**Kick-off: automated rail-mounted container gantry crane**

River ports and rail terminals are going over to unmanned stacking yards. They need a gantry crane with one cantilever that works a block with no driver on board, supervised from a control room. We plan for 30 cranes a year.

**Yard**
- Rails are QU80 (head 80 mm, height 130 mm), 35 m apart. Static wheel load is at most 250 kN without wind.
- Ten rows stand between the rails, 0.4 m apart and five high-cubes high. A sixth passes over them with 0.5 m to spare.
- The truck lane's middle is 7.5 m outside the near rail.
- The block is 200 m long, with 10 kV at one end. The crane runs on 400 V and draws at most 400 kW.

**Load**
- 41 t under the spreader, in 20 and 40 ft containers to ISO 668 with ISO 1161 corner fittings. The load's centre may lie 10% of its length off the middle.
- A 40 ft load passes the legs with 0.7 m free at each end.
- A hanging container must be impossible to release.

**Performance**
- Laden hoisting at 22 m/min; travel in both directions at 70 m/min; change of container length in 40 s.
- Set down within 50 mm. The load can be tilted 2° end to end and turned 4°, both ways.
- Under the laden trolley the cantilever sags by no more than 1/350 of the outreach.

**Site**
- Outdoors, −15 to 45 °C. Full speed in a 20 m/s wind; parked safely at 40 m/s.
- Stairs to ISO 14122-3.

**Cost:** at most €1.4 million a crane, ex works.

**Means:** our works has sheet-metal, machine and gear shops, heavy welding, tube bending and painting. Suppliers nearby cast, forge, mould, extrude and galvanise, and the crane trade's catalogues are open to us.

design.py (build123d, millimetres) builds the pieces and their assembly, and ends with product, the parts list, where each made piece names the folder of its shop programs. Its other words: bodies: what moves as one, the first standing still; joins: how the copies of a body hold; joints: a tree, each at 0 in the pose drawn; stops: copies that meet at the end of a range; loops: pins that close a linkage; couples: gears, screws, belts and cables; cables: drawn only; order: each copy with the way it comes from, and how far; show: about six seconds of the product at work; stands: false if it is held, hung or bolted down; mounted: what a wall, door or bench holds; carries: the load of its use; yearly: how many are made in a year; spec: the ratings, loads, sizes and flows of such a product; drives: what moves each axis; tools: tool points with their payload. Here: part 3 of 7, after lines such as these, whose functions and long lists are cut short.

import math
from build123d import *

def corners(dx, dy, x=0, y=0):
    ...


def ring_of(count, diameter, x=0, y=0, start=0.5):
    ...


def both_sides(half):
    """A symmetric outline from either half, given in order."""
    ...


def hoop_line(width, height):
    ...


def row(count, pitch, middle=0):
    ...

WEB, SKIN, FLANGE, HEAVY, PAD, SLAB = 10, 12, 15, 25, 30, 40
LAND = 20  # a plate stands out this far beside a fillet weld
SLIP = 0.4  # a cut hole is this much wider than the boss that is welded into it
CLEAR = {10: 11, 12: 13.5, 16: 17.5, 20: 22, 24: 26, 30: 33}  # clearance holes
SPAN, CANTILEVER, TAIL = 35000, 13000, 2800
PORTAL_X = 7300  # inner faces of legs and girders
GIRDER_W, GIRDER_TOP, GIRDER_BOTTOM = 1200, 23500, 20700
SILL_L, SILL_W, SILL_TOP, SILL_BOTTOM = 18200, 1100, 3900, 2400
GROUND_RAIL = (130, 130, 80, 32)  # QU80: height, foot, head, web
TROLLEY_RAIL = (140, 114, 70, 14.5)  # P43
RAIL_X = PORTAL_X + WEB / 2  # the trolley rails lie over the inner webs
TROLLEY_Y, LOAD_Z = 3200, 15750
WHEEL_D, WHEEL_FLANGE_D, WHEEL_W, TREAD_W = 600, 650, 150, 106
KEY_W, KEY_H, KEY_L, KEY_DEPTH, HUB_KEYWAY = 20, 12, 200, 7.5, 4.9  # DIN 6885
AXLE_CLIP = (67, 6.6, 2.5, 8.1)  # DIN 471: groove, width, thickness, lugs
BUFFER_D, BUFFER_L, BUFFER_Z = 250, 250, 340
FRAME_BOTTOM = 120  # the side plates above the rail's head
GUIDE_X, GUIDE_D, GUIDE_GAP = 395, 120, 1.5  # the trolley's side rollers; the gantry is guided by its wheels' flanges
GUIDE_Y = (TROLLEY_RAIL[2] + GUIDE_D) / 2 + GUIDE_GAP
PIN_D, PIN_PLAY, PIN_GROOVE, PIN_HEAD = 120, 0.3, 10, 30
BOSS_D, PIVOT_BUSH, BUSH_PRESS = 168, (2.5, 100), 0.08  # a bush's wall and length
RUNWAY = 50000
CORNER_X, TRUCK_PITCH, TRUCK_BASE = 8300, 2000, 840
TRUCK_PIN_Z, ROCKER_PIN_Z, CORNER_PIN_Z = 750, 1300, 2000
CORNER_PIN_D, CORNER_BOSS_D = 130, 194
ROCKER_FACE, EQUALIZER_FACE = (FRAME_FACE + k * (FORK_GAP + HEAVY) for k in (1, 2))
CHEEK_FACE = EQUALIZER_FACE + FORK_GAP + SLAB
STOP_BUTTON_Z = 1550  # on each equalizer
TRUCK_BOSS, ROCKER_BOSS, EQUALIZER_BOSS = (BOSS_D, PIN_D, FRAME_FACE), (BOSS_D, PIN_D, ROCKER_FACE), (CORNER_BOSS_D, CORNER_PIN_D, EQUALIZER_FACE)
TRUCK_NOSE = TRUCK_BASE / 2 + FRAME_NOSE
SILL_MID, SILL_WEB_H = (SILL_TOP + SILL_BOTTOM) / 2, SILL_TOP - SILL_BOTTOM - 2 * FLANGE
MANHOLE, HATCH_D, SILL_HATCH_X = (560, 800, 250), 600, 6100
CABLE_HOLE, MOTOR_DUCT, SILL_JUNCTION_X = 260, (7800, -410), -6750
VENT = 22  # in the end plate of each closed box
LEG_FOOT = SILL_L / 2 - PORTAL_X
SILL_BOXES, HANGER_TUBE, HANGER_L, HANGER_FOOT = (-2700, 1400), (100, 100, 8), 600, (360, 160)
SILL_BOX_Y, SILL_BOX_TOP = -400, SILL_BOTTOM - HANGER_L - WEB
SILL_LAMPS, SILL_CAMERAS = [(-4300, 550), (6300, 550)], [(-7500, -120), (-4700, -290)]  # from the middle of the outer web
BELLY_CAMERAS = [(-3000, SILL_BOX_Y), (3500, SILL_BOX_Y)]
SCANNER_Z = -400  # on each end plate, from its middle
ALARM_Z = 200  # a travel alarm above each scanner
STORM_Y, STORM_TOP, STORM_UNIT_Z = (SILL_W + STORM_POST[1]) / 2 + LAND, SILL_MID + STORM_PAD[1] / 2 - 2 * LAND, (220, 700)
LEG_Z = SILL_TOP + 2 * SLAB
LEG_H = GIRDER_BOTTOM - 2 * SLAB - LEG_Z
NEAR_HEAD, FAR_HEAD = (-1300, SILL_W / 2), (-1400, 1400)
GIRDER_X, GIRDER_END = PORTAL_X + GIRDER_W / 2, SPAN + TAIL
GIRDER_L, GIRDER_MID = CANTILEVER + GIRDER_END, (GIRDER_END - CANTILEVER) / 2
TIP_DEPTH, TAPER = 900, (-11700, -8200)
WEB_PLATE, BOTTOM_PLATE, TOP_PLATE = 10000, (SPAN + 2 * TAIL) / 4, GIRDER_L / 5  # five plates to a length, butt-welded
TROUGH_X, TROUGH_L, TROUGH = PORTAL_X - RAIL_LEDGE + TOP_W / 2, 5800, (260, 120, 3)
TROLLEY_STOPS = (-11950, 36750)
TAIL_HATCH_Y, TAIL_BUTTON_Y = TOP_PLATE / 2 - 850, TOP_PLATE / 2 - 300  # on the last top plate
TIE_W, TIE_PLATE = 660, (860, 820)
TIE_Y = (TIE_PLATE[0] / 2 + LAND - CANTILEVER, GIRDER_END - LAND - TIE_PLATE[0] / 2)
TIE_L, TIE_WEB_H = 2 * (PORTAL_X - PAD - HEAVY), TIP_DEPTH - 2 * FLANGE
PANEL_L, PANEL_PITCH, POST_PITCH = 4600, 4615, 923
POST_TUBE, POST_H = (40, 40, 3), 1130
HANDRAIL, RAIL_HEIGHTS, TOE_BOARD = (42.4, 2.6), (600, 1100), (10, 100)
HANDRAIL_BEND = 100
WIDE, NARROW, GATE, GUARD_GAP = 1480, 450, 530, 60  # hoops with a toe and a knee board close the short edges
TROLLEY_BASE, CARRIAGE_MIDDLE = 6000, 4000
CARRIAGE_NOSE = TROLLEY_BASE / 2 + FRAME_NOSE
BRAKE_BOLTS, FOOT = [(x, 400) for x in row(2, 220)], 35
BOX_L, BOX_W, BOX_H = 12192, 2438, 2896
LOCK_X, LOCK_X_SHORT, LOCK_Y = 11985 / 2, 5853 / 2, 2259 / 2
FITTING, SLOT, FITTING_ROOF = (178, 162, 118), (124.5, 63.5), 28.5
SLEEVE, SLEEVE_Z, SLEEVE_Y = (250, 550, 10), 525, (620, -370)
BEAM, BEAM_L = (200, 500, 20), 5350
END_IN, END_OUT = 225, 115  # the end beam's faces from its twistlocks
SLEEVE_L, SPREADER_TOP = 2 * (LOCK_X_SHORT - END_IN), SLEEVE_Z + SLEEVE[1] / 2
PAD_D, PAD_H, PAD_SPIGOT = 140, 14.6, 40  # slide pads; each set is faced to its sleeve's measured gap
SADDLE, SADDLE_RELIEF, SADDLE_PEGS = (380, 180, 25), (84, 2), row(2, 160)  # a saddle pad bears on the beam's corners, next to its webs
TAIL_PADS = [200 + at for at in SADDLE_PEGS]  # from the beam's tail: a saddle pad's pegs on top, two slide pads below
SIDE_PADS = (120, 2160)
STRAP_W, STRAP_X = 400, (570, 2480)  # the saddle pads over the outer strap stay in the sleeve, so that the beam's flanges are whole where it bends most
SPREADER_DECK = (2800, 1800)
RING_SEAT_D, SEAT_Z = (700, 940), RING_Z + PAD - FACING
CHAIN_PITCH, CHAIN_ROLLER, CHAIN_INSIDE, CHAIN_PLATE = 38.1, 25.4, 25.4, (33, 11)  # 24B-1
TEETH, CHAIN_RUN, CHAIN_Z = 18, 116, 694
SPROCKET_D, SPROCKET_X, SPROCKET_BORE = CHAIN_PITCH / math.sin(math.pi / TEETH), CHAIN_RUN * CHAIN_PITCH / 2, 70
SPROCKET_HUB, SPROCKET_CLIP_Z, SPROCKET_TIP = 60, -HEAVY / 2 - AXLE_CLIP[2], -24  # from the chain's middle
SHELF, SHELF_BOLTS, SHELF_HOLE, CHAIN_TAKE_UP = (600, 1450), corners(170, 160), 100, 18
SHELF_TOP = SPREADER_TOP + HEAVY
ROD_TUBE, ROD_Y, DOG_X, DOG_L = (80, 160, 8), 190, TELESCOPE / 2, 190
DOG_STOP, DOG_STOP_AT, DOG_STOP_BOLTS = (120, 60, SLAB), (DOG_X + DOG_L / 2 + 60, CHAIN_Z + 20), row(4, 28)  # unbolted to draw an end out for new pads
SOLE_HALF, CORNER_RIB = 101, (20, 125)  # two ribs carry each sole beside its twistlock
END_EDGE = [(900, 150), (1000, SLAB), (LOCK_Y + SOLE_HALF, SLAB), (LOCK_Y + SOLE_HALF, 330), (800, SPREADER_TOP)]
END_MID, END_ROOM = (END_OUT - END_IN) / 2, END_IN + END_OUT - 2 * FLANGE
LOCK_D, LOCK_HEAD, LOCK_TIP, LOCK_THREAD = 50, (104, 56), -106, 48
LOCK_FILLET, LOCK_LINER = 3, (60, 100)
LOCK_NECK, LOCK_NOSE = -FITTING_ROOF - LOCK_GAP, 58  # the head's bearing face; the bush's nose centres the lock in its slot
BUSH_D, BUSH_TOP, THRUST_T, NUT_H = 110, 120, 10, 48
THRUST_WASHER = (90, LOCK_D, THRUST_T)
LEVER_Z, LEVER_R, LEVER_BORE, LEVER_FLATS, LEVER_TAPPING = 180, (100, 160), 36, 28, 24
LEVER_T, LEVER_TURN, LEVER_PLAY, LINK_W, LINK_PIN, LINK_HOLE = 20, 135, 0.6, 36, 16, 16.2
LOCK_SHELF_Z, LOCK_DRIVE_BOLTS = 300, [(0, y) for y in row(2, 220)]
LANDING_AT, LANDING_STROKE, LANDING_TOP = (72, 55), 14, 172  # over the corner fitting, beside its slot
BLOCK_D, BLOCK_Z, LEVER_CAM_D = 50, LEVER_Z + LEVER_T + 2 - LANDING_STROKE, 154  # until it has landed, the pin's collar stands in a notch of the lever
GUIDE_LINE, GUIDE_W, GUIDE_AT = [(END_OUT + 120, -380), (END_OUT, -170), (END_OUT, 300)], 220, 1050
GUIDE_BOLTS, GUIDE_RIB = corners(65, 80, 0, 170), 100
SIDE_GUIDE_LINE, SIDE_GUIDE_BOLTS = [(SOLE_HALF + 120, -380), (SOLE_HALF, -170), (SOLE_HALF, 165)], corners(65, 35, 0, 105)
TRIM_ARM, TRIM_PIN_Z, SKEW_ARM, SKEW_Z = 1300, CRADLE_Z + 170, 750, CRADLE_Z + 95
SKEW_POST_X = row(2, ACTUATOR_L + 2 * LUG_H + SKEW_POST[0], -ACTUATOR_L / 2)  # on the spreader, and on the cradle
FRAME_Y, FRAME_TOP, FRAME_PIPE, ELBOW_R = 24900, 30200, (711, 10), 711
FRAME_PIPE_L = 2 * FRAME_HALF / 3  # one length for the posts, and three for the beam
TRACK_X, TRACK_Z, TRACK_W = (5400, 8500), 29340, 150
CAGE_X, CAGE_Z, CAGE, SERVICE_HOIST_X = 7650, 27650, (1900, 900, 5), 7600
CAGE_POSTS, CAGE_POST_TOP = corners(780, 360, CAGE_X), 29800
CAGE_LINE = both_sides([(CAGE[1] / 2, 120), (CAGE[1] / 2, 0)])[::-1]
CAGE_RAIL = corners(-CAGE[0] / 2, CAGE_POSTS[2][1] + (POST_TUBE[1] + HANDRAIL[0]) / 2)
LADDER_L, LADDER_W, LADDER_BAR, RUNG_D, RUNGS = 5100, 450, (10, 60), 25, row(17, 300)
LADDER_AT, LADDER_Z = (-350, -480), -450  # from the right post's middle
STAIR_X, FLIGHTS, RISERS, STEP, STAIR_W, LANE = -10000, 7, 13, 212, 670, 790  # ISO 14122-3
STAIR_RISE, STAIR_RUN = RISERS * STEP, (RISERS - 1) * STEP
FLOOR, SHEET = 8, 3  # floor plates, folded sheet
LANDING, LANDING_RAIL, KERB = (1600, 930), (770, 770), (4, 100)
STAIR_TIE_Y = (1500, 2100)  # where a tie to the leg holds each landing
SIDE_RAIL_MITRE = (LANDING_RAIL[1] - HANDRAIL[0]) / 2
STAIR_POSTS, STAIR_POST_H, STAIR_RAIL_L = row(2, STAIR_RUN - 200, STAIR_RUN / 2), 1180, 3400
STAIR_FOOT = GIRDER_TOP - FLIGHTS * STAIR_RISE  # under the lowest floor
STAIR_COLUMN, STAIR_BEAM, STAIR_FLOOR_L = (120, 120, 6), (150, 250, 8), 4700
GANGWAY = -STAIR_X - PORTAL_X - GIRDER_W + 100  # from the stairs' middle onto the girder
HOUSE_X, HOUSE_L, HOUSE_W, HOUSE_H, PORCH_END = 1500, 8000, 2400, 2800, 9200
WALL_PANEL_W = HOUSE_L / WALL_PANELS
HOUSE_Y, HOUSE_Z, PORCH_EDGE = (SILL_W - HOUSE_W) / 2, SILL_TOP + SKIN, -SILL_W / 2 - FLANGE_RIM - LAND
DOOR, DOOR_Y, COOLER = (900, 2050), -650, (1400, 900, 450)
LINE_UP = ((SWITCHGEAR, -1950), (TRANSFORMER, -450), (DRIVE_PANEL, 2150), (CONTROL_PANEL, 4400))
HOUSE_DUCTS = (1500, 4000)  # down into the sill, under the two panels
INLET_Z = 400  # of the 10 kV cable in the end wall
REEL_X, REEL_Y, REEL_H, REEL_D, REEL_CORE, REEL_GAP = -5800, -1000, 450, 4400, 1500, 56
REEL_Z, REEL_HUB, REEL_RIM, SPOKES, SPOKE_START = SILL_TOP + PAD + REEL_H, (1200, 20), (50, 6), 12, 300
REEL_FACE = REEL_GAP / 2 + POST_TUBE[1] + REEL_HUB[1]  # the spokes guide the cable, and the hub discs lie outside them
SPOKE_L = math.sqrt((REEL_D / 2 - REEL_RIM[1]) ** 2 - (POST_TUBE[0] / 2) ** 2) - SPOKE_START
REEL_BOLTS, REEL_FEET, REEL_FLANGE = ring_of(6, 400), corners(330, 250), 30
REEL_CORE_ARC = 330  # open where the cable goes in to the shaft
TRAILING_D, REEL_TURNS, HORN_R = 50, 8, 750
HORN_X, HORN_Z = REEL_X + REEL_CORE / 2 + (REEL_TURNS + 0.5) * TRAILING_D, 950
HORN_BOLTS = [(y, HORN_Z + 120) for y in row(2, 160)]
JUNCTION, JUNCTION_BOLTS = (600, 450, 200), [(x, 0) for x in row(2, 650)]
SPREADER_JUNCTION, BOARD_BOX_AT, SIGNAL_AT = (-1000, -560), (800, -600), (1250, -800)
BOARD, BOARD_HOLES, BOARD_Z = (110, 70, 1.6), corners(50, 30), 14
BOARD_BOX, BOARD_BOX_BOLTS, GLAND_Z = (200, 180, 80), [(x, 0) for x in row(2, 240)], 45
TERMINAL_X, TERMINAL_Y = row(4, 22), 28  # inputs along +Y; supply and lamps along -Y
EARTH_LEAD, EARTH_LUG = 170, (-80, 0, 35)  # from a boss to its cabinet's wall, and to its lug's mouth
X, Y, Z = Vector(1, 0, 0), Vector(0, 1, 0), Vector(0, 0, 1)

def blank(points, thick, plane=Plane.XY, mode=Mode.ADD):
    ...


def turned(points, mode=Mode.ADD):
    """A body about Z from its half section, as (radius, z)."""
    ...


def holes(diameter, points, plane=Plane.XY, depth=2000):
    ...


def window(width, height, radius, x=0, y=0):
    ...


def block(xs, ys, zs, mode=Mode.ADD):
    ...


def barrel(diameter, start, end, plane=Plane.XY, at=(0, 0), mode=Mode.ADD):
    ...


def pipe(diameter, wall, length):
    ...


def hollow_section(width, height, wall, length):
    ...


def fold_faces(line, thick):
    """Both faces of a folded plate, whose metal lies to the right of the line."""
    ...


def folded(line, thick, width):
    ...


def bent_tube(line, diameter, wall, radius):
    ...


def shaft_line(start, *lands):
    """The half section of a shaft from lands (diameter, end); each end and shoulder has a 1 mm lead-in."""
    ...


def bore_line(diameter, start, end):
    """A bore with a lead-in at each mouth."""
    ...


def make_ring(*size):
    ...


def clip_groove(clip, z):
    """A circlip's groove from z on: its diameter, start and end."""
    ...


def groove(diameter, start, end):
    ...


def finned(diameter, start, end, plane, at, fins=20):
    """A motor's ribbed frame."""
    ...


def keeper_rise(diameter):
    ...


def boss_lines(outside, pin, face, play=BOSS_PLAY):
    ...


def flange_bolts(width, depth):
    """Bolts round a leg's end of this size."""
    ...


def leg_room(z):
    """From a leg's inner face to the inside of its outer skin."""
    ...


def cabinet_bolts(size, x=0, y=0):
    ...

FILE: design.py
# ---- Spreader
def make_sleeve():
    with BuildPart() as sleeve:
        hollow_section(*SLEEVE, SLEEVE_L)
        holes(10, [(DOG_STOP_AT[1] - SLEEVE_Z, x - DOG_STOP_AT[0]) for x in DOG_STOP_BOLTS], Plane.YZ.offset(SLEEVE[0] / 2), SKIN)
        for side, pegs in ((1, SADDLE_PEGS), (-1, SADDLE_PEGS[1:])):
            holes(16, [(0, STRAP_X[1] + x) for x in pegs], Plane.XZ.offset(side * SLEEVE[1] / 2), SKIN)
    return sleeve.part


def make_spreader_deck():
    with BuildPart() as deck:
        Box(*SPREADER_DECK, PAD)
        fillet(deck.edges().filter_by(Axis.Z), 40)
        holes(RING_SEAT_D[0] - 2 * LAND, [(0, 0)])
        holes(10, [(x + dx, y + dy) for (x, y), bolts in ((SPREADER_JUNCTION, JUNCTION_BOLTS), (BOARD_BOX_AT, BOARD_BOX_BOLTS)) for dx, dy in bolts])
        holes(16, [SIGNAL_AT])
        holes(VENT, [(SKEW_POST_X[0], SKEW_ARM + 40)])  # drains the post
    return deck.part


def make_chain_shelf():
    with BuildPart() as shelf:
        Box(*SHELF, HEAVY)
        holes(SHELF_HOLE + SLIP, [(0, 0)])
        holes(16, SHELF_BOLTS)
    return shelf.part


def make_sleeve_strap():
    with BuildPart() as strap:
        Box(STRAP_W, SHELF[1], SLAB)
        holes(64, [(x, y) for x in SADDLE_PEGS for y in SLEEVE_Y])  # the spanner reaches the pads' bolts
    return strap.part


def make_telescope_beam():
    with BuildPart() as beam:
        hollow_section(*BEAM, BEAM_L)
        holes(PAD_SPIGOT, [(0, at - BEAM_L / 2) for at in SIDE_PADS], Plane.YZ)
        for side, size in ((1, PAD_SPIGOT), (-1, 16)):
            holes(size, [(0, at - BEAM_L / 2) for at in TAIL_PADS], Plane.XZ.offset(side * BEAM[1] / 2), HEAVY)
    return beam.part


def slide_pad_line():
    return shaft_line(-BEAM[2], (PAD_SPIGOT + 0.08, 0), (PAD_D, PAD_H))


def make_slide_pad():
    with BuildPart() as pad:
        turned(slide_pad_line())
    return pad.part


def make_saddle_pad():
    (length, width, height), (relief, depth) = SADDLE, SADDLE_RELIEF
    with BuildPart() as pad:
        with BuildSketch(Plane.YZ):
            Rectangle(width, height, align=(Align.CENTER, Align.MAX))
            with Locations((0, -PAD_H)):
                RectangleRounded(*BEAM[:2], 2 * BEAM[2], align=(Align.CENTER, Align.MAX), mode=Mode.SUBTRACT)
                Rectangle(relief, 2 * depth, mode=Mode.SUBTRACT)
        extrude(amount=length / 2, both=True)
        holes(CLEAR[16], [(x, 0) for x in SADDLE_PEGS])  # a bolt's end pegs it
    return pad.part


def make_drag_rod():
    with BuildPart() as rod:
        hollow_section(*ROD_TUBE, LOCK_X - END_IN - DOG_X + DOG_L / 2)
    return rod.part


def make_chain_dog():
    with BuildPart() as dog:
        block(row(2, DOG_L), (90, ROD_Y + 45), row(2, HEAVY))
        holes(15, [(x, SPROCKET_D / 2) for x in row(2, 4 * CHAIN_PITCH)])  # for the chain's connecting links
    return dog.part


def make_telescope_stop():
    with BuildPart() as stop:
        Box(*DOG_STOP)
        holes(CLEAR[10], [(x, 0) for x in DOG_STOP_BOLTS])
    return stop.part


def make_telescope_gearmotor():
    with BuildPart() as case:
        block((-210, 210), (-200, 200), (0, LAND))
        block((-130, 130), (-200, 220), (LAND, 290))
        finned(220, 220, 540, Plane.ZX, (150, 0), 12)
        barrel(215, 540, 700, Plane.ZX, (150, 0))  # brake and encoder
        with BuildSketch():  # slots to tension the chain
            with Locations(*SHELF_BOLTS):
                SlotCenterToCenter(CHAIN_TAKE_UP, CLEAR[16])
        extrude(amount=LAND, mode=Mode.SUBTRACT)
        barrel(SPROCKET_BORE + 10.2, 0, 220, mode=Mode.SUBTRACT)
        barrel(230, 99.8, 150.2, mode=Mode.SUBTRACT)
    return case.part


def make_telescope_shaft():
    chain = CHAIN_Z - SHELF_TOP
    with BuildPart() as shaft:
        barrel(SPROCKET_BORE, chain + SPROCKET_TIP, chain + SPROCKET_HUB)
        barrel(SPROCKET_BORE + 10, chain + SPROCKET_HUB, 200)
        barrel(220, 100, 150)  # output gear
        groove(*clip_groove(AXLE_CLIP, chain + SPROCKET_CLIP_Z))
        block((0, SPROCKET_BORE / 2 + KEY_H - KEY_DEPTH), row(2, KEY_W), (chain - 10, chain + SPROCKET_HUB))  # key
    return shaft.part


def make_telescope_chain():
    """Its link plates ride on both chain wheels."""
    height, thick = CHAIN_PLATE
    with BuildPart() as chain:
        with BuildSketch(*[Plane.XY.offset(z) for z in row(2, CHAIN_INSIDE + thick)]):
            SlotCenterToCenter(2 * SPROCKET_X, SPROCKET_D + height)
            SlotCenterToCenter(2 * SPROCKET_X, SPROCKET_D - height, mode=Mode.SUBTRACT)
        extrude(amount=thick / 2, both=True)
        with Locations(*[spot for link in range(3, 15) for spot in corners(SPROCKET_X - link * CHAIN_PITCH, SPROCKET_D / 2)]):
            Cylinder(CHAIN_ROLLER / 2, CHAIN_INSIDE)
    return chain.part


def make_sprocket(keyed):
    side = HEAVY / 2
    with BuildPart() as sprocket:
        with BuildSketch():
            Circle(SPROCKET_D / 2 + 6)
            with PolarLocations(SPROCKET_D / 2, TEETH, start_angle=90):
                SlotCenterPoint((10, 0), (20, 0), CHAIN_ROLLER, mode=Mode.SUBTRACT)
        extrude(amount=side, both=True)
        barrel(130, side, SPROCKET_HUB)
        holes(SPROCKET_BORE, [(0, 0)])
        if keyed:
            block((0, SPROCKET_BORE / 2 + HUB_KEYWAY), row(2, KEY_W), (-side, SPROCKET_HUB), Mode.SUBTRACT)
    return sprocket.part


def idler_stud_line():
    """From the chain's middle: journal, collar under the shelf, spigot."""
    shelf = SPREADER_TOP - CHAIN_Z
    return shaft_line(SPROCKET_TIP, (SPROCKET_BORE - 0.1, SPROCKET_HUB + 0.5), (SHELF_HOLE + 18, shelf), (SHELF_HOLE, shelf + HEAVY + 10))


def make_idler_stud():
    with BuildPart() as stud:
        turned(idler_stud_line())
        groove(*clip_groove(AXLE_CLIP, SPROCKET_CLIP_Z))
    return stud.part


def make_end_beam_plate():
    with BuildPart() as plate:
        blank(both_sides(END_EDGE), FLANGE)
        window(200, 260, 60, 0, 560)  # for the cables, and a hand
        holes(16, [(side * GUIDE_AT + y, z) for side in (-1, 1) for y, z in GUIDE_BOLTS])
    return plate.part


def make_end_beam_top():
    with BuildPart() as top:
        block(row(2, END_ROOM, END_MID), row(2, 2 * END_EDGE[-1][0]), row(2, WEB))
        window(END_ROOM - 40, 420, 40, END_MID)
    return top.part


def make_end_beam_web():
    """It carries a telescope beam's wall on to the outer plate."""
    with BuildPart() as web:
        block(row(2, END_ROOM, END_MID), (SLEEVE_Z - BEAM[1] / 2, SPREADER_TOP - LAND - WEB / 2), row(2, FLANGE))
        holes(60, [(0, SLEEVE_Z)])
    return web.part


def make_lock_shelf():
    with BuildPart() as shelf:
        block(row(2, END_ROOM, END_MID), (-250, 250), row(2, FLANGE))
        holes(LOCK_D + 6, [(0, 0)])
        holes(38, [ring_of(4, 2 * r)[1] for r in LEVER_R])  # the key reaches the crank's pins
        holes(12, LOCK_DRIVE_BOLTS)
    return shelf.part


def make_corner_sole():
    with BuildPart() as sole:
        block((-END_IN, END_OUT), row(2, 2 * SOLE_HALF), row(2, SLAB))
        holes(BUSH_D - 30 + SLIP, [(0, 0)])
        holes(24, [LANDING_AT])
    return sole.part


def make_corner_rib():
    thick, height = CORNER_RIB
    with BuildPart() as rib:
        block(row(2, END_ROOM, END_MID), (SLAB, SLAB + height), row(2, thick))
        holes(16, SIDE_GUIDE_BOLTS)
    return rib.part


def lock_bush_line():
    return shaft_line(LOCK_NECK + 2.5, (LOCK_NOSE, 2), (BUSH_D - 30, SLAB), (BUSH_D, BUSH_TOP))


def lock_bush_bore():
    """Clear of the shank in the nose, and then the liner's seat."""
    seat, length = LOCK_LINER
    step = BUSH_TOP - length - 0.5
    return [*bore_line(LOCK_D + 1, lock_bush_line()[0][1], step)[:3], (LOCK_D / 2 + 0.5, step), (seat / 2, step), *bore_line(seat, step, BUSH_TOP)[3:]]


def make_lock_bush():
    with BuildPart() as bush:  # the lock stands upright in it, and doesn't float on a spherical seat
        turned(lock_bush_line())
        turned(lock_bush_bore(), Mode.SUBTRACT)
    return bush.part


def make_thrust_washer():
    return make_ring(*THRUST_WASHER)


def twistlock_line():
    """Cone and head to ISO 1161, shank, thread, and the seat of the lever."""
    head = LOCK_HEAD[0] / 2
    shank = shaft_line(LOCK_NECK, (LOCK_D - PIN_PLAY, BUSH_TOP + 2), (LOCK_THREAD, LEVER_Z), (LEVER_BORE - LEVER_PLAY, LEVER_Z + LEVER_T - 0.5))
    return [(0, LOCK_TIP), (15, LOCK_TIP), (head, LOCK_NECK - 28), (head, LOCK_NECK), (shank[2][0], LOCK_NECK, LOCK_FILLET), *shank[3:]]


def lever_flats():
    with Locations(*[Rot(0, 0, turn) * Pos((LEVER_FLATS - LEVER_PLAY) / 2 + 10, 0, LEVER_Z + LEVER_T / 2) for turn in row(2, 180, LEVER_TURN)]):
        Box(20, 2 * LEVER_BORE, LEVER_T, mode=Mode.SUBTRACT)


def make_twistlock():
    with BuildPart() as lock:  # drawn locked, with its head across the slot
        turned(twistlock_line())
        for side in (-1, 1):
            block((side * LOCK_HEAD[1] / 2, side * LOCK_HEAD[0]), row(2, 2 * LOCK_HEAD[0]), (LOCK_TIP, LOCK_NECK), Mode.SUBTRACT)
        lever_flats()
        holes(12, [(0, 0)], Plane.XY.offset(LEVER_Z + LEVER_T - 0.5), LEVER_TAPPING + 8)
    return lock.part


def make_lock_nut():
    with BuildPart() as nut:
        with BuildSketch():
            RegularPolygon(75 / 2, 6, major_radius=False)
            Circle(LOCK_THREAD / 2, mode=Mode.SUBTRACT)
        extrude(amount=NUT_H)
    return nut.part


def make_lock_lever():
    with BuildPart() as lever:
        blank([(-34, -36, 30), (LEVER_R[1] + 20, -20, 18), (LEVER_R[1] + 20, 20, 18), (-34, 36, 30)], LEVER_T)
        Cylinder(LEVER_CAM_D / 2, LEVER_T)
        with Locations(*[Rot(0, 0, -LEVER_TURN - turn) * Pos(*LANDING_AT) for turn in (0, 90)]):  # notches for locked and for open
            Cylinder(BLOCK_D / 2 + 1, LEVER_T, mode=Mode.SUBTRACT)
        with BuildSketch():
            Circle(LEVER_BORE / 2)
            Rectangle(LEVER_BORE, LEVER_FLATS, mode=Mode.INTERSECT)
        extrude(amount=LEVER_T, both=True, mode=Mode.SUBTRACT)
        holes(12, [(r, 0) for r in LEVER_R])
    return lever.part


def make_lock_rod():
    with BuildPart() as rod:
        with BuildSketch():
            SlotCenterToCenter(LOCK_Y, LINK_W, rotation=90)
        extrude(amount=FLANGE / 2, both=True)
        holes(LINK_HOLE, [(0, y) for y in row(2, LOCK_Y)])
    return rod.part


def make_link_screw():
    with BuildPart() as screw:
        turned([(0, -18), (6, -18), (6, 0), (LINK_PIN / 2, 0), (LINK_PIN / 2, 16), (12, 16), (12, 26), (0, 26)])
        with BuildSketch(Plane.XY.offset(26)):
            RegularPolygon(4, 6, major_radius=False)
        extrude(amount=-6.6, mode=Mode.SUBTRACT)
    return screw.part


def make_lever_washer():
    with BuildPart() as washer:
        barrel(44, 0, 4)
        holes(CLEAR[12], [(0, 0)])
    return washer.part


def make_lock_gearmotor():
    seat = LOCK_SHELF_Z + FLANGE
    with BuildPart() as case:
        block((-50, 50), (-135, 135), (seat, seat + WEB))
        block((-50, 50), (-80, 80), (seat + WEB, seat + 150))
        finned(140, seat + 150, seat + 340, Plane.XY, (0, 0), 12)
        barrel(135, seat + 340, seat + 430)  # brake and end switches
        holes(CLEAR[12], LOCK_DRIVE_BOLTS)
        barrel(44.2, seat, seat + 120, mode=Mode.SUBTRACT)
        barrel(86, seat + 49.8, seat + 80.2, mode=Mode.SUBTRACT)
    return case.part


def make_lock_shaft():
    seat = LOCK_SHELF_Z + FLANGE
    with BuildPart() as shaft:
        barrel(44, LEVER_Z + LEVER_T, seat + 110)
        barrel(80, seat + 50, seat + 80)  # output gear
        barrel(LEVER_BORE - LEVER_PLAY, LEVER_Z + 0.5, LEVER_Z + LEVER_T)
        lever_flats()
        holes(12, [(0, 0)], Plane.XY.offset(LEVER_Z + 0.5), 24)
    return shaft.part


def make_landing_sensor():
    with BuildPart() as housing:
        barrel(24, 5, SLAB)
        barrel(38, SLAB, LANDING_TOP)
        holes(16.2, [(0, 0)])
        barrel(28.2, 95, 120 + LANDING_STROKE, mode=Mode.SUBTRACT)  # room of the switch's target
    return housing.part


def make_landing_pin():
    with BuildPart() as pin:
        barrel(16, -LANDING_STROKE, LANDING_TOP)
        barrel(28, 100, 120)  # target
        barrel(24, LANDING_TOP, BLOCK_Z)
        barrel(BLOCK_D, BLOCK_Z, BLOCK_Z + LEVER_T)
    return pin.part


def make_corner_guide(line=GUIDE_LINE, bolts=GUIDE_BOLTS):
    with BuildPart() as guide:
        folded(line, LEVER_T, GUIDE_W)
        holes(CLEAR[16], [(z, y) for y, z in bolts], Plane.YZ)
    return guide.part


def make_side_guide():
    return make_corner_guide(SIDE_GUIDE_LINE, SIDE_GUIDE_BOLTS)


def make_guide_rib(line=GUIDE_LINE):
    tip, knee, top = fold_faces(line, LEVER_T)[1]
    with BuildPart() as rib:
        blank([top, knee, tip, (tip[0] + 20, tip[1] + 10), (top[0] + GUIDE_RIB, knee[1]), (top[0] + GUIDE_RIB, top[1] - 170), (top[0] + 30, top[1])], LEVER_T)
    return rib.part


def make_side_guide_rib():
    return make_guide_rib(SIDE_GUIDE_LINE)


def make_container():
    """Its top is z = 0."""
    side = [(x + dx, BOX_W / 2 - dy) for x in row(42, 278) for dx, dy in ((-104, 6), (-36, 42), (36, 42), (104, 6))]
    wall = [(20 - BOX_L / 2, BOX_W / 2 - 6), *side, (BOX_L / 2 - 20, BOX_W / 2 - 6)]
    with BuildPart() as container:
        blank([(-x, -y) for x, y in wall][::-1] + wall[::-1], BOX_H - 60, Plane.XY.offset(-BOX_H / 2))
        block(row(2, BOX_L - 60), row(2, BOX_W - 100), (170 - BOX_H, -66), Mode.SUBTRACT)
        for heights in ((-66, -6), (12 - BOX_H, 170 - BOX_H)):  # roof and floor with their rails
            block(row(2, BOX_L - 8), row(2, BOX_W - 6), heights)
        with Locations(*[(x, y, -BOX_H / 2) for x, y in corners((BOX_L - FITTING[0]) / 2, (BOX_W - FITTING[1]) / 2)]):
            Box(*FITTING[:2], BOX_H)  # corner posts
        holes(126, corners(LOCK_X, LOCK_Y), Plane.XY.offset(-FITTING_ROOF - 40), 40)
        with BuildSketch():
            with Locations(*corners(LOCK_X, LOCK_Y)):
                SlotOverall(*SLOT)
        extrude(amount=-FITTING_ROOF, mode=Mode.SUBTRACT)
    return container.part


# ---- U frame
def make_frame_doubler():
    with BuildPart() as doubler:
        Box(900, 740, SKIN)
        fillet(doubler.edges().filter_by(Axis.Z), 150)
    return doubler.part


def make_frame_elbow():
    with BuildPart() as elbow:
        with BuildSketch(Plane.XZ):
            with Locations((ELBOW_R, 0)):
                Circle(FRAME_PIPE[0] / 2)
                Circle(FRAME_PIPE[0] / 2 - FRAME_PIPE[1], mode=Mode.SUBTRACT)
        revolve(axis=Axis.Z, revolution_arc=90)
    return elbow.part


def make_frame_pipe():
    with BuildPart() as tube:
        pipe(*FRAME_PIPE, FRAME_PIPE_L)
    return tube.part


def make_track_web():
    with BuildPart() as web:
        block(TRACK_X, (TRACK_Z + FLANGE, FRAME_TOP - FRAME_PIPE[0] / 2), row(2, SKIN))
    return web.part


def make_track_flange():
    with BuildPart() as flange:
        block(TRACK_X, row(2, TRACK_W), row(2, FLANGE))
    return flange.part


def make_track_end():
    with BuildPart() as end:
        block(row(2, TRACK_W + 100), (TRACK_Z, CAGE_POST_TOP), row(2, WEB))
    return end.part


def make_service_hoist():
    """Parked; z = 0 is the underside of its track."""
    with BuildPart() as hoist:
        barrel(340, -450, 450, Plane.YZ, (0, -230))
        block((-220, 220), (-200, 200), (-430, -30))
        block((60, 330), (-130, 130), (-760, -380))  # chain bag
        for side in (-1, 1):
            block((-330, 330), (side * (TRACK_W / 2 + 5), side * (TRACK_W / 2 + 125)), (-40, 330))
            for x in row(2, 360):
                barrel(110, side * 25, side * (TRACK_W / 2 + 5), Plane.XZ, (x, FLANGE + 55))
            block((-40, 40), (side * TRACK_W / 2, side * (TRACK_W / 2 + 5)), (-30, FLANGE))  # parking clamp
        blank([(-190, -420), (-190, -600), (-230, -700, 50), (-110, -740, 50), (-110, -420)], 50, Plane.XZ)  # hook block
    return hoist.part


def make_cage_bracket():
    with BuildPart() as bracket:
        blank([(SKIN / 2, -100), (CAGE_POSTS[2][1] + 40, -100), (CAGE_POSTS[2][1] + 40, 0), (SKIN / 2, 0)], FLANGE)
    return bracket.part


def make_cage_post():
    with BuildPart() as post:
        hollow_section(*POST_TUBE, CAGE_POST_TOP - CAGE_Z)
    return post.part


def make_cage_floor():
    with BuildPart() as floor:
        folded(CAGE_LINE, CAGE[2], CAGE[0])
    return floor.part


def make_cage_rail():
    with BuildPart() as rail:
        bent_tube(CAGE_RAIL, *HANDRAIL, HANDRAIL_BEND)
    return rail.part


def make_wind_sensor():
    with BuildPart() as sensor:
        block((-80, 80), (-60, 60), (-10, 20))
        barrel(FRAME_PIPE[0], -80, 80, Plane.YZ, (0, -FRAME_PIPE[0] / 2), Mode.SUBTRACT)  # saddle
        turned([(0, 20), (17, 20), (17, 1150), (45, 1180), (45, 1260), (6, 1290), (6, 1550), (0, 1550)])
    return sensor.part


def make_ladder_bar():
    with BuildPart() as bar:
        Box(*LADDER_BAR, LADDER_L)
    return bar.part


def make_rung():
    with BuildPart() as rung:
        Cylinder(RUNG_D / 2, LADDER_W - 2 * LADDER_BAR[0])
    return rung.part


def make_ladder_bracket():
    x, y = LADDER_AT[0], LADDER_AT[1] + LADDER_BAR[1] / 2
    with BuildPart() as bracket:
        blank([(x - LADDER_W / 2, y), (x - 170, y), (x - 120, y + 70), (x + 120, y + 70), (x + 170, y), (0, y), (0, 0), (x - 100, 0), (x - LADDER_W / 2, y + 200)], LAND)
        holes(FRAME_PIPE[0], [(0, 0)])
    return bracket.part


def make_arrest_rail():
    face = -RUNG_D / 2
    with BuildPart() as rail:
        block((-25, 25), (face - 30, face), row(2, LADDER_L))
        block((-20, 20), (face - 30, face - 5), row(2, LADDER_L), Mode.SUBTRACT)
        for z in RUNGS[::4]:  # saddles
            block((-25, 25), (face, -face), row(2, RUNG_D + 16, z))
            block((-25, 25), (face, -face), row(2, RUNG_D, z), Mode.SUBTRACT)
    return rail.part


def make_platform_bracket():
    with BuildPart() as bracket:
        blank([(0, -500), (0, -40), (40, 0), (LANDING[1], 0), (LANDING[1], -80)], SKIN)
    return bracket.part


# ---- Stairs. A flight rises along X from its lowest riser's foot.
def make_stair_stringer():
    head, reach = STAIR_RISE - FLOOR, STAIR_RUN + LANDING[1] - 30
    with BuildPart() as stringer:
        blank([(-STEP - 50, 0), (50, 0), (head - 100, head - 150), (reach, head - 150), (reach, head), (head - STEP - 50, head)], FLOOR)
    return stringer.part


def make_stair_tread():
    with BuildPart() as tread:
        Box(STEP, STAIR_W, FLOOR)
        for x in row(3, 60):
            window(20, STAIR_W - 160, 4, x)  # slots that drain and give grip
    return tread.part


def make_stair_post():
    with BuildPart() as post:
        hollow_section(*POST_TUBE, STAIR_POST_H)
    return post.part


def make_stair_rail():
    with BuildPart() as rail:
        pipe(*HANDRAIL, STAIR_RAIL_L)
    return rail.part


def mitre(z):
    """Cuts a pipe's end at 45 degrees, long at +X."""
    split(bisect_by=Plane((0, 0, z), z_dir=(1, 0, -math.copysign(1, z))))


def make_landing_rail():
    with BuildPart() as rail:
        pipe(*HANDRAIL, 2 * (LANDING_RAIL[0] + HANDRAIL[0]))
        for end in row(2, 2 * LANDING_RAIL[0]):
            mitre(end)
    return rail.part


def make_landing_side_rail():
    with BuildPart() as rail:
        pipe(*HANDRAIL, LANDING_RAIL[1] + HANDRAIL[0])
        mitre(SIDE_RAIL_MITRE)
    return rail.part


GANGWAY_LINE = [(-LANDING_RAIL[0], 0), (-LANDING_RAIL[0], LANDING_RAIL[1]), (GANGWAY, LANDING_RAIL[1])]
KERB_LINE = hoop_line(2 * LANDING_RAIL[0], LANDING_RAIL[1])


def make_gangway_rail():
    with BuildPart() as rail:
        bent_tube(GANGWAY_LINE, *HANDRAIL, HANDRAIL_BEND)
    return rail.part


def make_kerb(line):
    with BuildPart() as kerb:
        folded(line, *KERB)
    return kerb.part


def make_stair_tie(level):
    """From a landing's edge to the leg's face; x runs outward from the leg's inner face, and y from the rail."""
    z, (near, far) = STAIR_FOOT + FLOOR / 2 + level * STAIR_RISE + SKIN / 2 - LEG_Z, STAIR_TIE_Y
    face, room = SILL_W / 2 + (FAR_HEAD[1] - SILL_W / 2) * z / LEG_H - LAND + SKIN / 2, leg_room(z) - 8
    edge = -STAIR_X - LANDING[0] / 2 - PORTAL_X
    with BuildPart() as tie:
        blank([(LAND, face), (room, face), (room, face + 40), (edge, near), (edge, far), (LAND, face + 200)], SKIN)
        blank([(450, face + 160, 50), (room - 150, face + 160, 50), (edge - 220, (near + far) / 2, 50)], SKIN, mode=Mode.SUBTRACT)
    return tie.part


def make_stair_top_tie():
    reach = -STAIR_X - LANDING[0] / 2 - PORTAL_X
    with BuildPart() as tie:
        block((GIRDER_W, reach), STAIR_TIE_Y, row(2, SKIN))
        window(380, 300, 100, (GIRDER_W + reach) / 2, sum(STAIR_TIE_Y) / 2)
    return tie.part


def make_landing():
    with BuildPart() as landing:
        block(row(2, LANDING[0]), (0, LANDING[1]), row(2, FLOOR))
    return landing.part


def make_gangway():
    with BuildPart() as gangway:
        block((-LANDING[0] / 2, GANGWAY), (0, LANDING[1]), row(2, FLOOR))
    return gangway.part


def make_stair_floor():
    with BuildPart() as floor:
        block((-LANDING[0] / 2 - 150, LANDING[0] / 2), row(2, STAIR_FLOOR_L), row(2, FLOOR))
    return floor.part


def make_column(length):
    with BuildPart() as column:
        hollow_section(*STAIR_COLUMN, length)
    return column.part


def make_stair_column():
    return make_column(2 * STAIR_RISE - FLOOR)


def make_short_stair_column():
    return make_column(STAIR_RISE - FLOOR)


def make_gangway_post():
    return make_column(RAIL_HEIGHTS[1] + 50)


def make_stair_beam():
    with BuildPart() as beam:
        hollow_section(*STAIR_BEAM, STAIR_FLOOR_L + 200)
    return beam.part


def make_stair_bracket():
    top, end, reach = STAIR_FOOT - STAIR_BEAM[1], -SILL_L / 2, STAIR_X - 420
    with BuildPart() as bracket:
        blank([(reach, top), (reach, top - 200), (end, SILL_MID), (end + 600, SILL_MID), (end + 600, SILL_TOP - 60), (end - 150, SILL_TOP - 60), (end - 300, top)], FLANGE)
    return bracket.part


# ---- Electrical house
def make_house_bracket():
    reach = HOUSE_W - SILL_W
    with BuildPart() as bracket:
        blank([(0, -1000), (0, -40), (-40, 0), (-reach, 0), (-reach, -120)], SKIN)
    return bracket.part


def make_house_floor():
    front, back, start, end = HOUSE_Y - HOUSE_W / 2 - LAND, SILL_W / 2 + LAND, *row(2, HOUSE_L + 2 * LAND, HOUSE_X)
    with BuildPart() as floor:
        blank([(start, front), (PORCH_END, front), (PORCH_END, PORCH_EDGE), (end, PORCH_EDGE), (end, back), (start, back)], SKIN)
        holes(CABLE_HOLE, [(x, 0) for x in HOUSE_DUCTS])
        holes(10, [bolt for size, x in LINE_UP for bolt in cabinet_bolts(size, x, cabinet_y(size))])
    return floor.part


def cabinet_y(size):
    return SILL_W / 2 - 120 - size[1] / 2


WALL_LINE = both_sides([(-WALL_PANEL_W / 2, 0), (-220, 0), (-140, 50)])
ROOF_LINE = both_sides([(HOUSE_W / 2 + 80, -100), (HOUSE_W / 2 + 80, 0)])


def make_house_wall():
    with BuildPart() as wall:
        folded(WALL_LINE, SHEET, HOUSE_H)
    return wall.part

def make_house_door_wall():
    with BuildPart() as wall:
        block(row(2, HOUSE_W + 2 * SHEET), (0, HOUSE_H), row(2, 2 * SHEET))
        window(*DOOR, 20, DOOR_Y, DOOR[1] / 2 + 100)
    return wall.part


def make_house_inlet_wall():
    with BuildPart() as wall:
        block(row(2, HOUSE_W + 2 * SHEET), (0, HOUSE_H), row(2, 2 * SHEET))
        holes(TRAILING_D + 10, [(-HOUSE_Y, INLET_Z)])
    return wall.part


def make_inlet_grommet():
    bore, neck, lip = TRAILING_D / 2, TRAILING_D / 2 + 5, TRAILING_D / 2 + 8
    with BuildPart() as grommet:
        half = [(bore, SHEET + 4), (lip, SHEET + 4), (lip, SHEET), (neck, SHEET)]
        turned([(r, -z) for r, z in half] + half[::-1])
    return grommet.part


def make_house_roof():
    with BuildPart() as roof:
        folded(ROOF_LINE, 2 * SHEET, HOUSE_L + 200)
        holes(400, [(0, z) for z in row(2, 700)], Plane.XZ)  # the cooler's two ducts
    return roof.part


def make_house_door():
    with BuildPart() as door:  # its frame is welded in, and its leaf is drawn shut, as one piece with it
        block(row(2, DOOR[0] + 100), row(2, DOOR[1] + 100), (0, 20))
        block(row(2, DOOR[0]), row(2, DOOR[1]), (20, 50))
        block((280, 400), (-15, 15), (50, 95))  # handle
    return door.part


def make_roof_cooler():
    with BuildPart() as cooler:
        block(row(2, COOLER[0]), row(2, COOLER[1]), (0, COOLER[2]))
        block(row(2, COOLER[0] - 40), row(2, COOLER[1] - 40), (0, COOLER[2] - 40), Mode.SUBTRACT)
        holes(520, [(x, 0) for x in row(2, 660)], Plane.XY.offset(COOLER[2]), 25)  # fan grilles
    return cooler.part


# ---- Cable reel. Z is its axis, away from the sill.
def make_reel_pad():
    with BuildPart() as pad:
        Box(800, 640, PAD)
        holes(24, REEL_FEET)
    return pad.part


def make_reel_drive():
    middle = REEL_Y + 200
    with BuildPart() as case:
        blank(both_sides([(270, -REEL_H), (270, 270, 200)]), 400, Plane.XY.offset(middle))
        block((-380, 380), (-REEL_H, FOOT - REEL_H), row(2, 600, middle))
        block((-330, 330), (-330, 330), (middle - 700, middle - 200))  # slip rings
        block((-320, 320), (-320, 320), (middle - 690, middle - 210), Mode.SUBTRACT)
        finned(260, 250, 650, Plane.ZX, (middle, 0))
        barrel(255, 650, 800, Plane.ZX, (middle, 0))
        holes(CLEAR[24], [(x, middle + z) for x, z in REEL_FEET], Plane.XZ.offset(REEL_H), FOOT)
        barrel(180.2, middle - 650, 0, mode=Mode.SUBTRACT)
        barrel(420, middle - 50.2, middle + 50.2, mode=Mode.SUBTRACT)
    return case.part


def make_reel_shaft():
    middle, face = REEL_Y + 200, -REEL_FACE
    with BuildPart() as shaft:
        barrel(180, middle - 640, face)
        barrel(400, middle - 50, middle + 50)  # output gear
        for z in row(4, 100, middle - 450):
            barrel(300, z - 15, z + 15)  # three phases and earth
        barrel(480, face - REEL_FLANGE, face)
        holes(CLEAR[16], REEL_BOLTS)
    return shaft.part


def make_reel_disc():
    with BuildPart() as disc:
        Cylinder(REEL_HUB[0] / 2, REEL_HUB[1])
        holes(300, [(0, 0)])
        holes(16, REEL_BOLTS)
    return disc.part


def make_reel_core():
    with BuildPart() as core:
        with BuildSketch(Plane.XZ):
            with Locations((REEL_CORE / 2 - REEL_RIM[1] / 2, 0)):
                Rectangle(REEL_RIM[1], REEL_GAP)
        revolve(axis=Axis.Z, revolution_arc=REEL_CORE_ARC)
    return core.part


def make_reel_spoke():
    with BuildPart() as spoke:
        hollow_section(*POST_TUBE, SPOKE_L)
    return spoke.part


def make_reel_rim():
    with BuildPart() as rim:
        pipe(REEL_D, REEL_RIM[1], REEL_RIM[0])
    return rim.part


def make_horn_bracket():
    web = -SILL_W / 2
    with BuildPart() as bracket:
        blank([(REEL_Y - 130, HORN_Z + 40), (REEL_Y + 130, HORN_Z + 40), (web - 40, SILL_BOTTOM + 40), (web, SILL_BOTTOM + 40), (web, SILL_MID),
               (REEL_Y - 130, SILL_BOTTOM - 500)], HEAVY)
        holes(CLEAR[16], [(REEL_Y + y, z) for y, z in HORN_BOLTS])
    return bracket.part


def make_cable_horn():
    """The cable comes down at x = 0 and leaves along -X."""
    with BuildPart() as horn:
        block((60, 90), (-110, 110), (HORN_Z - 60, HORN_Z + 200))
        for y in row(2, 100):
            blank([(60, HORN_Z + 200), (-160, HORN_Z + 200), (-160, HORN_Z + 160 - HORN_R, 560), (-HORN_R - 60, HORN_Z + 160 - HORN_R),
                   (-HORN_R - 60, HORN_Z - HORN_R - 60), (60, HORN_Z - HORN_R - 60, 740)], FLOOR, Plane.XZ.offset(y))
        for x, z in ring_of(20, 2 * HORN_R - TRAILING_D - 80, -HORN_R, HORN_Z)[-5:]:
            barrel(80, -50, 50, Plane.XZ, (x, z))  # rollers
        holes(16, HORN_BOLTS, Plane.YZ.offset(90), 30)
    return horn.part


# ---- Boxes and the signal board
def make_junction_box():
    width, height, depth = JUNCTION
    with BuildPart() as box:
        block(row(2, width), row(2, height), (0, depth - 20))
        block(row(2, width + 10), row(2, height + 10), (depth - 20, depth))  # lid
        block(row(2, width - 6), row(2, height - 6), (WEB, depth - 3), Mode.SUBTRACT)
        block(row(2, width - 80), (-30, 30), (WEB, 70))  # terminals
        block(row(2, width + 90), (-40, 40), (0, WEB))
        holes(CLEAR[10], JUNCTION_BOLTS)
    return box.part


def make_board_box():
    width, depth, height = BOARD_BOX
    with BuildPart() as box:
        block(row(2, width), row(2, depth), (0, height))
        fillet(box.edges().filter_by(Axis.Z), 8)
        block(row(2, width + 70), (-20, 20), (0, WEB))
        block(row(2, width - 8), row(2, depth - 8), (4, height), Mode.SUBTRACT)
        for at in BOARD_HOLES:
            barrel(7, 4, BOARD_Z, at=at)
        holes(3, BOARD_HOLES, Plane.XY.offset(BOARD_Z), 9)
        holes(CLEAR[10], BOARD_BOX_BOLTS)
        for side, used in ((1, TERMINAL_X), (-1, TERMINAL_X[1:])):  # the grommets' bores
            holes(6, [(x, GLAND_Z) for x in used], Plane.XZ.offset(side * depth / 2), 5)
    return box.part


def make_board_box_lid():
    width, depth, height = BOARD_BOX
    with BuildPart() as lid:
        block(row(2, width), row(2, depth), (height, height + 6))
        fillet(lid.edges().filter_by(Axis.Z), 8)
        block(row(2, width - 8), row(2, depth - 8), (height - 3, height))
    return lid.part


def make_signal_board():
    with BuildPart() as board:
        with BuildSketch():
            RectangleRounded(*BOARD[:2], 3)
        extrude(amount=BOARD[2])
        holes(3.2, BOARD_HOLES)
    return board.part


def make_board_screw():
    with BuildPart() as screw:
        barrel(5.5, 0, 3)
        barrel(3, -8, 0)
        blank(ring_of(6, 2.9), 2.6, Plane.XY.offset(3), Mode.SUBTRACT)
    return screw.part


def make_earth_boss():
    with BuildPart() as boss:
        block((-30, 30), (-50, 50), (0, 30))
        block((-45, 14), (-12, 12), (30, 35))  # lug
        barrel(16, EARTH_LUG[0], -40, Plane.YZ, EARTH_LUG[1:])
        blank(ring_of(6, 18), 7, Plane.XY.offset(38))
    return boss.part


def make_signal_lamp():
    with BuildPart() as lamp:
        barrel(16, -WEB, 0)
        barrel(90, 0, 380)
        for z in row(3, 100, 220):
            barrel(110, z - 42, z + 42)  # landed, locked, unlocked
    return lamp.part


# ---- Where the copies go
SIDE, CROSS = Plane.XZ.location, Plane.YZ.location  # a plate along the rails, and across them
FLIP, HALF_TURN, QUARTER_TURN = Rot(0, 180, 0), Rot(0, 0, 180), Rot(0, 0, 90)
BOTH_ENDS = [Pos(), HALF_TURN]


def frame(origin, x_way, y_way):
    return Plane(origin, x_dir=x_way, z_dir=Vector(x_way).cross(Vector(y_way))).location


def mirrored(place):
    """The place of the same plate on the other side of the crane."""
    plane = Plane(place)
    return frame(*(Vector(-v.X, v.Y, v.Z) for v in (plane.origin, plane.x_dir, plane.y_dir)))


def nest(*levels):
    """Each place of the last level within each place of the levels before it."""
    places = [Pos()]
    for level in levels:
        places = [outer * inner for outer in places for inner in (level if isinstance(level, list) else [level])]
    return places


def spots(points, z=0):
    return [Pos(x, y, z) for x, y in points]


def copies(piece, *levels):
    return [place * piece for place in nest(*levels)]


SILLS = [Pos(), Pos(0, SPAN, 0) * HALF_TURN]  # on each, -Y points away from the stack
TROLLEY = Pos(0, TROLLEY_Y, GIRDER_TOP + TROLLEY_RAIL[0])
LOAD = Pos(0, TROLLEY_Y, LOAD_Z)


def on_slope(slope):
    """A cover's place, just inside a sloping edge."""
    (x0, z0), (x1, z1) = slope
    return frame(((x0 + x1) / 2, 0, (z0 + z1) / 2), (x0 - x1, 0, z0 - z1), Y) * Pos(0, 0, -LAND)


def keepers(pins, diameter, over):
    return nest(pins, Pos(0, keeper_rise(diameter), over / 2 + SKIN / 2))


def side_plates(face, thick=HEAVY):
    return [Pos(0, side * (face - thick / 2), 0) * SIDE for side in (-1, 1)]


def bushes(pins, size):
    """A bush just inside each end of a boss."""
    return nest(pins, [Pos(), FLIP], Pos(0, 0, boss_lines(*size)[0][-1][1] - 1 - PIVOT_BUSH[1] / 2))


def fence(place, *widths):
    """Hoops and gates in a row along X, from the first leg on: the width and the middle of each."""
    return [(width, place * Pos(sum(widths[:k]) + k * GUARD_GAP + width / 2, 0, 0)) for k, width in enumerate(widths)]


RUNWAY_STOPS = nest(SILLS, BOTH_ENDS, Pos(RUNWAY / 2, 0, SLAB))
CORNERS = nest(SILLS, BOTH_ENDS, Pos(CORNER_X, 0, 0))
ROCKERS = nest(CORNERS, Pos(-TRUCK_PITCH / 2, 0, 0))
TRUCKS = nest(SILLS, [Pos(end * x, 0, GROUND_RAIL[0]) for end in (1, -1) for x in row(3, TRUCK_PITCH, CORNER_X)])
TRUCK_PINS = nest(ROCKERS, [Pos(x, 0, TRUCK_PIN_Z) for x in row(2, TRUCK_PITCH)], SIDE)
EQUALIZER_PINS = nest(CORNERS, [Pos(-TRUCK_PITCH / 2, 0, ROCKER_PIN_Z), Pos(TRUCK_PITCH, 0, TRUCK_PIN_Z)], SIDE)
CORNER_PINS = nest(CORNERS, Pos(0, 0, CORNER_PIN_Z), SIDE)
TRUCK_BOSSES = nest(TRUCKS, Pos(0, 0, TRUCK_PIN_Z - GROUND_RAIL[0]), SIDE)
PIVOT_BUSHES = bushes(TRUCK_BOSSES, TRUCK_BOSS) + bushes(EQUALIZER_PINS[::2], ROCKER_BOSS)
KEEPERS = keepers(TRUCK_PINS, PIN_D, 2 * ROCKER_FACE) + keepers(EQUALIZER_PINS, PIN_D, 2 * EQUALIZER_FACE) + keepers(CORNER_PINS, CORNER_PIN_D, 2 * CHEEK_FACE)
DRIVEN, IDLE = (nest(TRUCKS, Pos(x, 0, WHEEL_D / 2), SIDE) for x in (TRUCK_BASE / 2, -TRUCK_BASE / 2))
FRAME_ENDS = nest(TRUCKS, BOTH_ENDS, Pos(TRUCK_NOSE - PAD / 2, 0, BUFFER_Z), CROSS)
OIL_BUFFERS = nest(CORNERS, Pos(TRUCK_PITCH + TRUCK_NOSE + PAD, 0, GROUND_RAIL[0] + BUFFER_Z), CROSS)
END_STOPS = list(RUNWAY_STOPS)

SILL_FACES = nest(SILLS, Pos(0, -SILL_W / 2, SILL_MID), SIDE)
SILL_ENDS = nest(SILLS, BOTH_ENDS, Pos(SILL_L / 2 - LAND - WEB / 2, 0, SILL_MID), CROSS)
LEG_FEET = nest(SILLS, BOTH_ENDS, Pos(PORTAL_X + LEG_FOOT / 2, 0, SILL_TOP + SLAB))
SILL_HANGERS = [Pos(x, SILL_BOX_Y, SILL_BOX_TOP) for x in SILL_BOXES]
STOP_BUTTONS = nest(SILLS, [Pos(x, -EQUALIZER_FACE, STOP_BUTTON_Z) for x in row(2, 2 * CORNER_X)], SIDE)
FLOODLIGHTS = nest(SILL_FACES, spots(SILL_LAMPS))
CAMERAS = nest(SILL_FACES, spots(SILL_CAMERAS)) + nest(SILLS, spots(BELLY_CAMERAS, SILL_BOTTOM), FLIP)
STORM_PINS = nest(SILLS, Pos(0, STORM_Y, 0))
SCANNERS = nest(SILL_ENDS, Pos(0, SCANNER_Z, WEB / 2))
ALARMS = nest(SILL_ENDS, Pos(0, ALARM_Z, WEB / 2))


def on_legs(rail, *places):
    """The right and the left leg over that rail; places are from the foot of the right one's inner face."""
    right = nest(Pos(PORTAL_X, rail, LEG_Z), list(places))
    return right + [mirrored(place) for place in right]


def leg_face(edge):
    foot = math.copysign(SILL_W / 2, edge)
    return frame((0, (foot + edge) / 2 - math.copysign(LAND, edge), LEG_H / 2), X, (0, edge - foot, LEG_H))


INNER_SKIN = Pos(SKIN / 2, 0, LEG_H / 2) * CROSS
OUTER_SKIN = frame(((LEG_FOOT + GIRDER_W - SKIN) / 2, 0, LEG_H / 2), Y, (GIRDER_W - LEG_FOOT, 0, LEG_H))
GIRDERS = [Pos(side * GIRDER_X, 0, 0) for side in (1, -1)]
WEBS = nest(GIRDERS, [Pos(x, 0, 0) for x in row(2, GIRDER_W - WEB)])
TOPS = [Pos(side * TROUGH_X, GIRDER_MID, GIRDER_TOP - FLANGE / 2) for side in (1, -1)]
TAIL_TOPS = nest(TOPS, Pos(0, 2 * TOP_PLATE, FLANGE / 2))
HATCHES = nest(SILLS, Pos(SILL_HATCH_X, SILL_W / 2, SILL_MID), HALF_TURN, SIDE) + nest(TAIL_TOPS, Pos(0, TAIL_HATCH_Y, 0))
BUTTON_POSTS = nest(TAIL_TOPS, Pos(200, TAIL_BUTTON_Y, 0), SIDE)
BOTTOM_PLATES = [Pos(0, y, GIRDER_BOTTOM + FLANGE / 2) for y in row(4, BOTTOM_PLATE, SPAN / 2)]
TROUGHS = nest(Pos(-TROUGH_X, GIRDER_MID, GIRDER_TOP), BOTH_ENDS, [Pos(0, y, 0) for y in row(4, TROUGH_L + 10, 2 * TROUGH_L + 300)])
NEAR_HEADS, FAR_HEADS = (nest(GIRDERS, Pos(0, rail + sum(head) / 2, GIRDER_BOTTOM - SLAB), FLIP) for rail, head in ((0, NEAR_HEAD), (SPAN, FAR_HEAD)))
LEG_BOLTS = [nest(place, spots(flange_bolts(*size), SLAB)) for places, size in (
    (LEG_FEET, (LEG_FOOT, SILL_W)), (NEAR_HEADS, (GIRDER_W, NEAR_HEAD[1] - NEAR_HEAD[0])), (FAR_HEADS, (GIRDER_W, FAR_HEAD[1] - FAR_HEAD[0]))) for place in places]
TROLLEY_RAILS = [Pos(side * RAIL_X, GIRDER_MID, GIRDER_TOP) for side in (1, -1)]
END_STOPS += [Pos(side * RAIL_X, y, GIRDER_TOP) * Rot(0, 0, turn) for side in (1, -1) for y, turn in zip(TROLLEY_STOPS, (-90, 90))]
TIES = [Pos(0, y, GIRDER_TOP - TIP_DEPTH / 2) for y in TIE_Y]
TIE_ENDS = nest(TIES, BOTH_ENDS, Pos(-TIE_L / 2, 0, 0), CROSS)

# A panel runs along its X and is walked on its +Y. Hoops take the place of a bay at the stairs, and of one at the U frame's ladder.
WALK_EDGE = PORTAL_X + GIRDER_W
GIRDER_BAYS = [Pos(x, -WALK_EDGE, 0) for x in row(11, PANEL_PITCH)]
THREE_BAYS = [Pos(x, 0, 0) for x in row(3, PANEL_PITCH)]
PANELS = nest(Pos(0, GIRDER_MID, GIRDER_TOP), nest(QUARTER_TURN, GIRDER_BAYS[:7] + GIRDER_BAYS[8:]) + nest(Rot(0, 0, -90), GIRDER_BAYS[1:]))
PANELS += nest(TIES, BOTH_ENDS, Pos(0, -TIE_W / 2, TIP_DEPTH / 2), THREE_BAYS)
HOOPS = nest(GIRDERS, [Pos(0, y, GIRDER_TOP) for y in row(2, GIRDER_L - 200, GIRDER_MID)])
POST_Y = TOE_BOARD[0] + POST_TUBE[0] / 2

CARRIAGES = nest(TROLLEY, [Pos(side * RAIL_X, 0, 0) for side in (1, -1)], Rot(0, 0, -90))  # X points to the cantilever
DRIVEN += [carriage * end * Pos(TROLLEY_BASE / 2, 0, WHEEL_D / 2) * Rot(side * turn, 0, 0) for carriage, turn in zip(CARRIAGES, (90, -90)) for end, side in zip(BOTH_ENDS, (1, -1))]
FRAME_ENDS += nest(CARRIAGES, BOTH_ENDS, Pos(CARRIAGE_NOSE - PAD / 2, 0, BUFFER_Z), CROSS)
BUFFERS = nest(CARRIAGES, BOTH_ENDS, Pos(CARRIAGE_NOSE, 0, BUFFER_Z), CROSS)
GUIDES = nest(CARRIAGES[0], BOTH_ENDS, Pos(TROLLEY_BASE / 2 + GUIDE_X, 0, FRAME_BOTTOM - SLAB))
GUIDE_ROLLERS = nest(GUIDES, BOTH_ENDS, Pos(0, GUIDE_Y, 0))
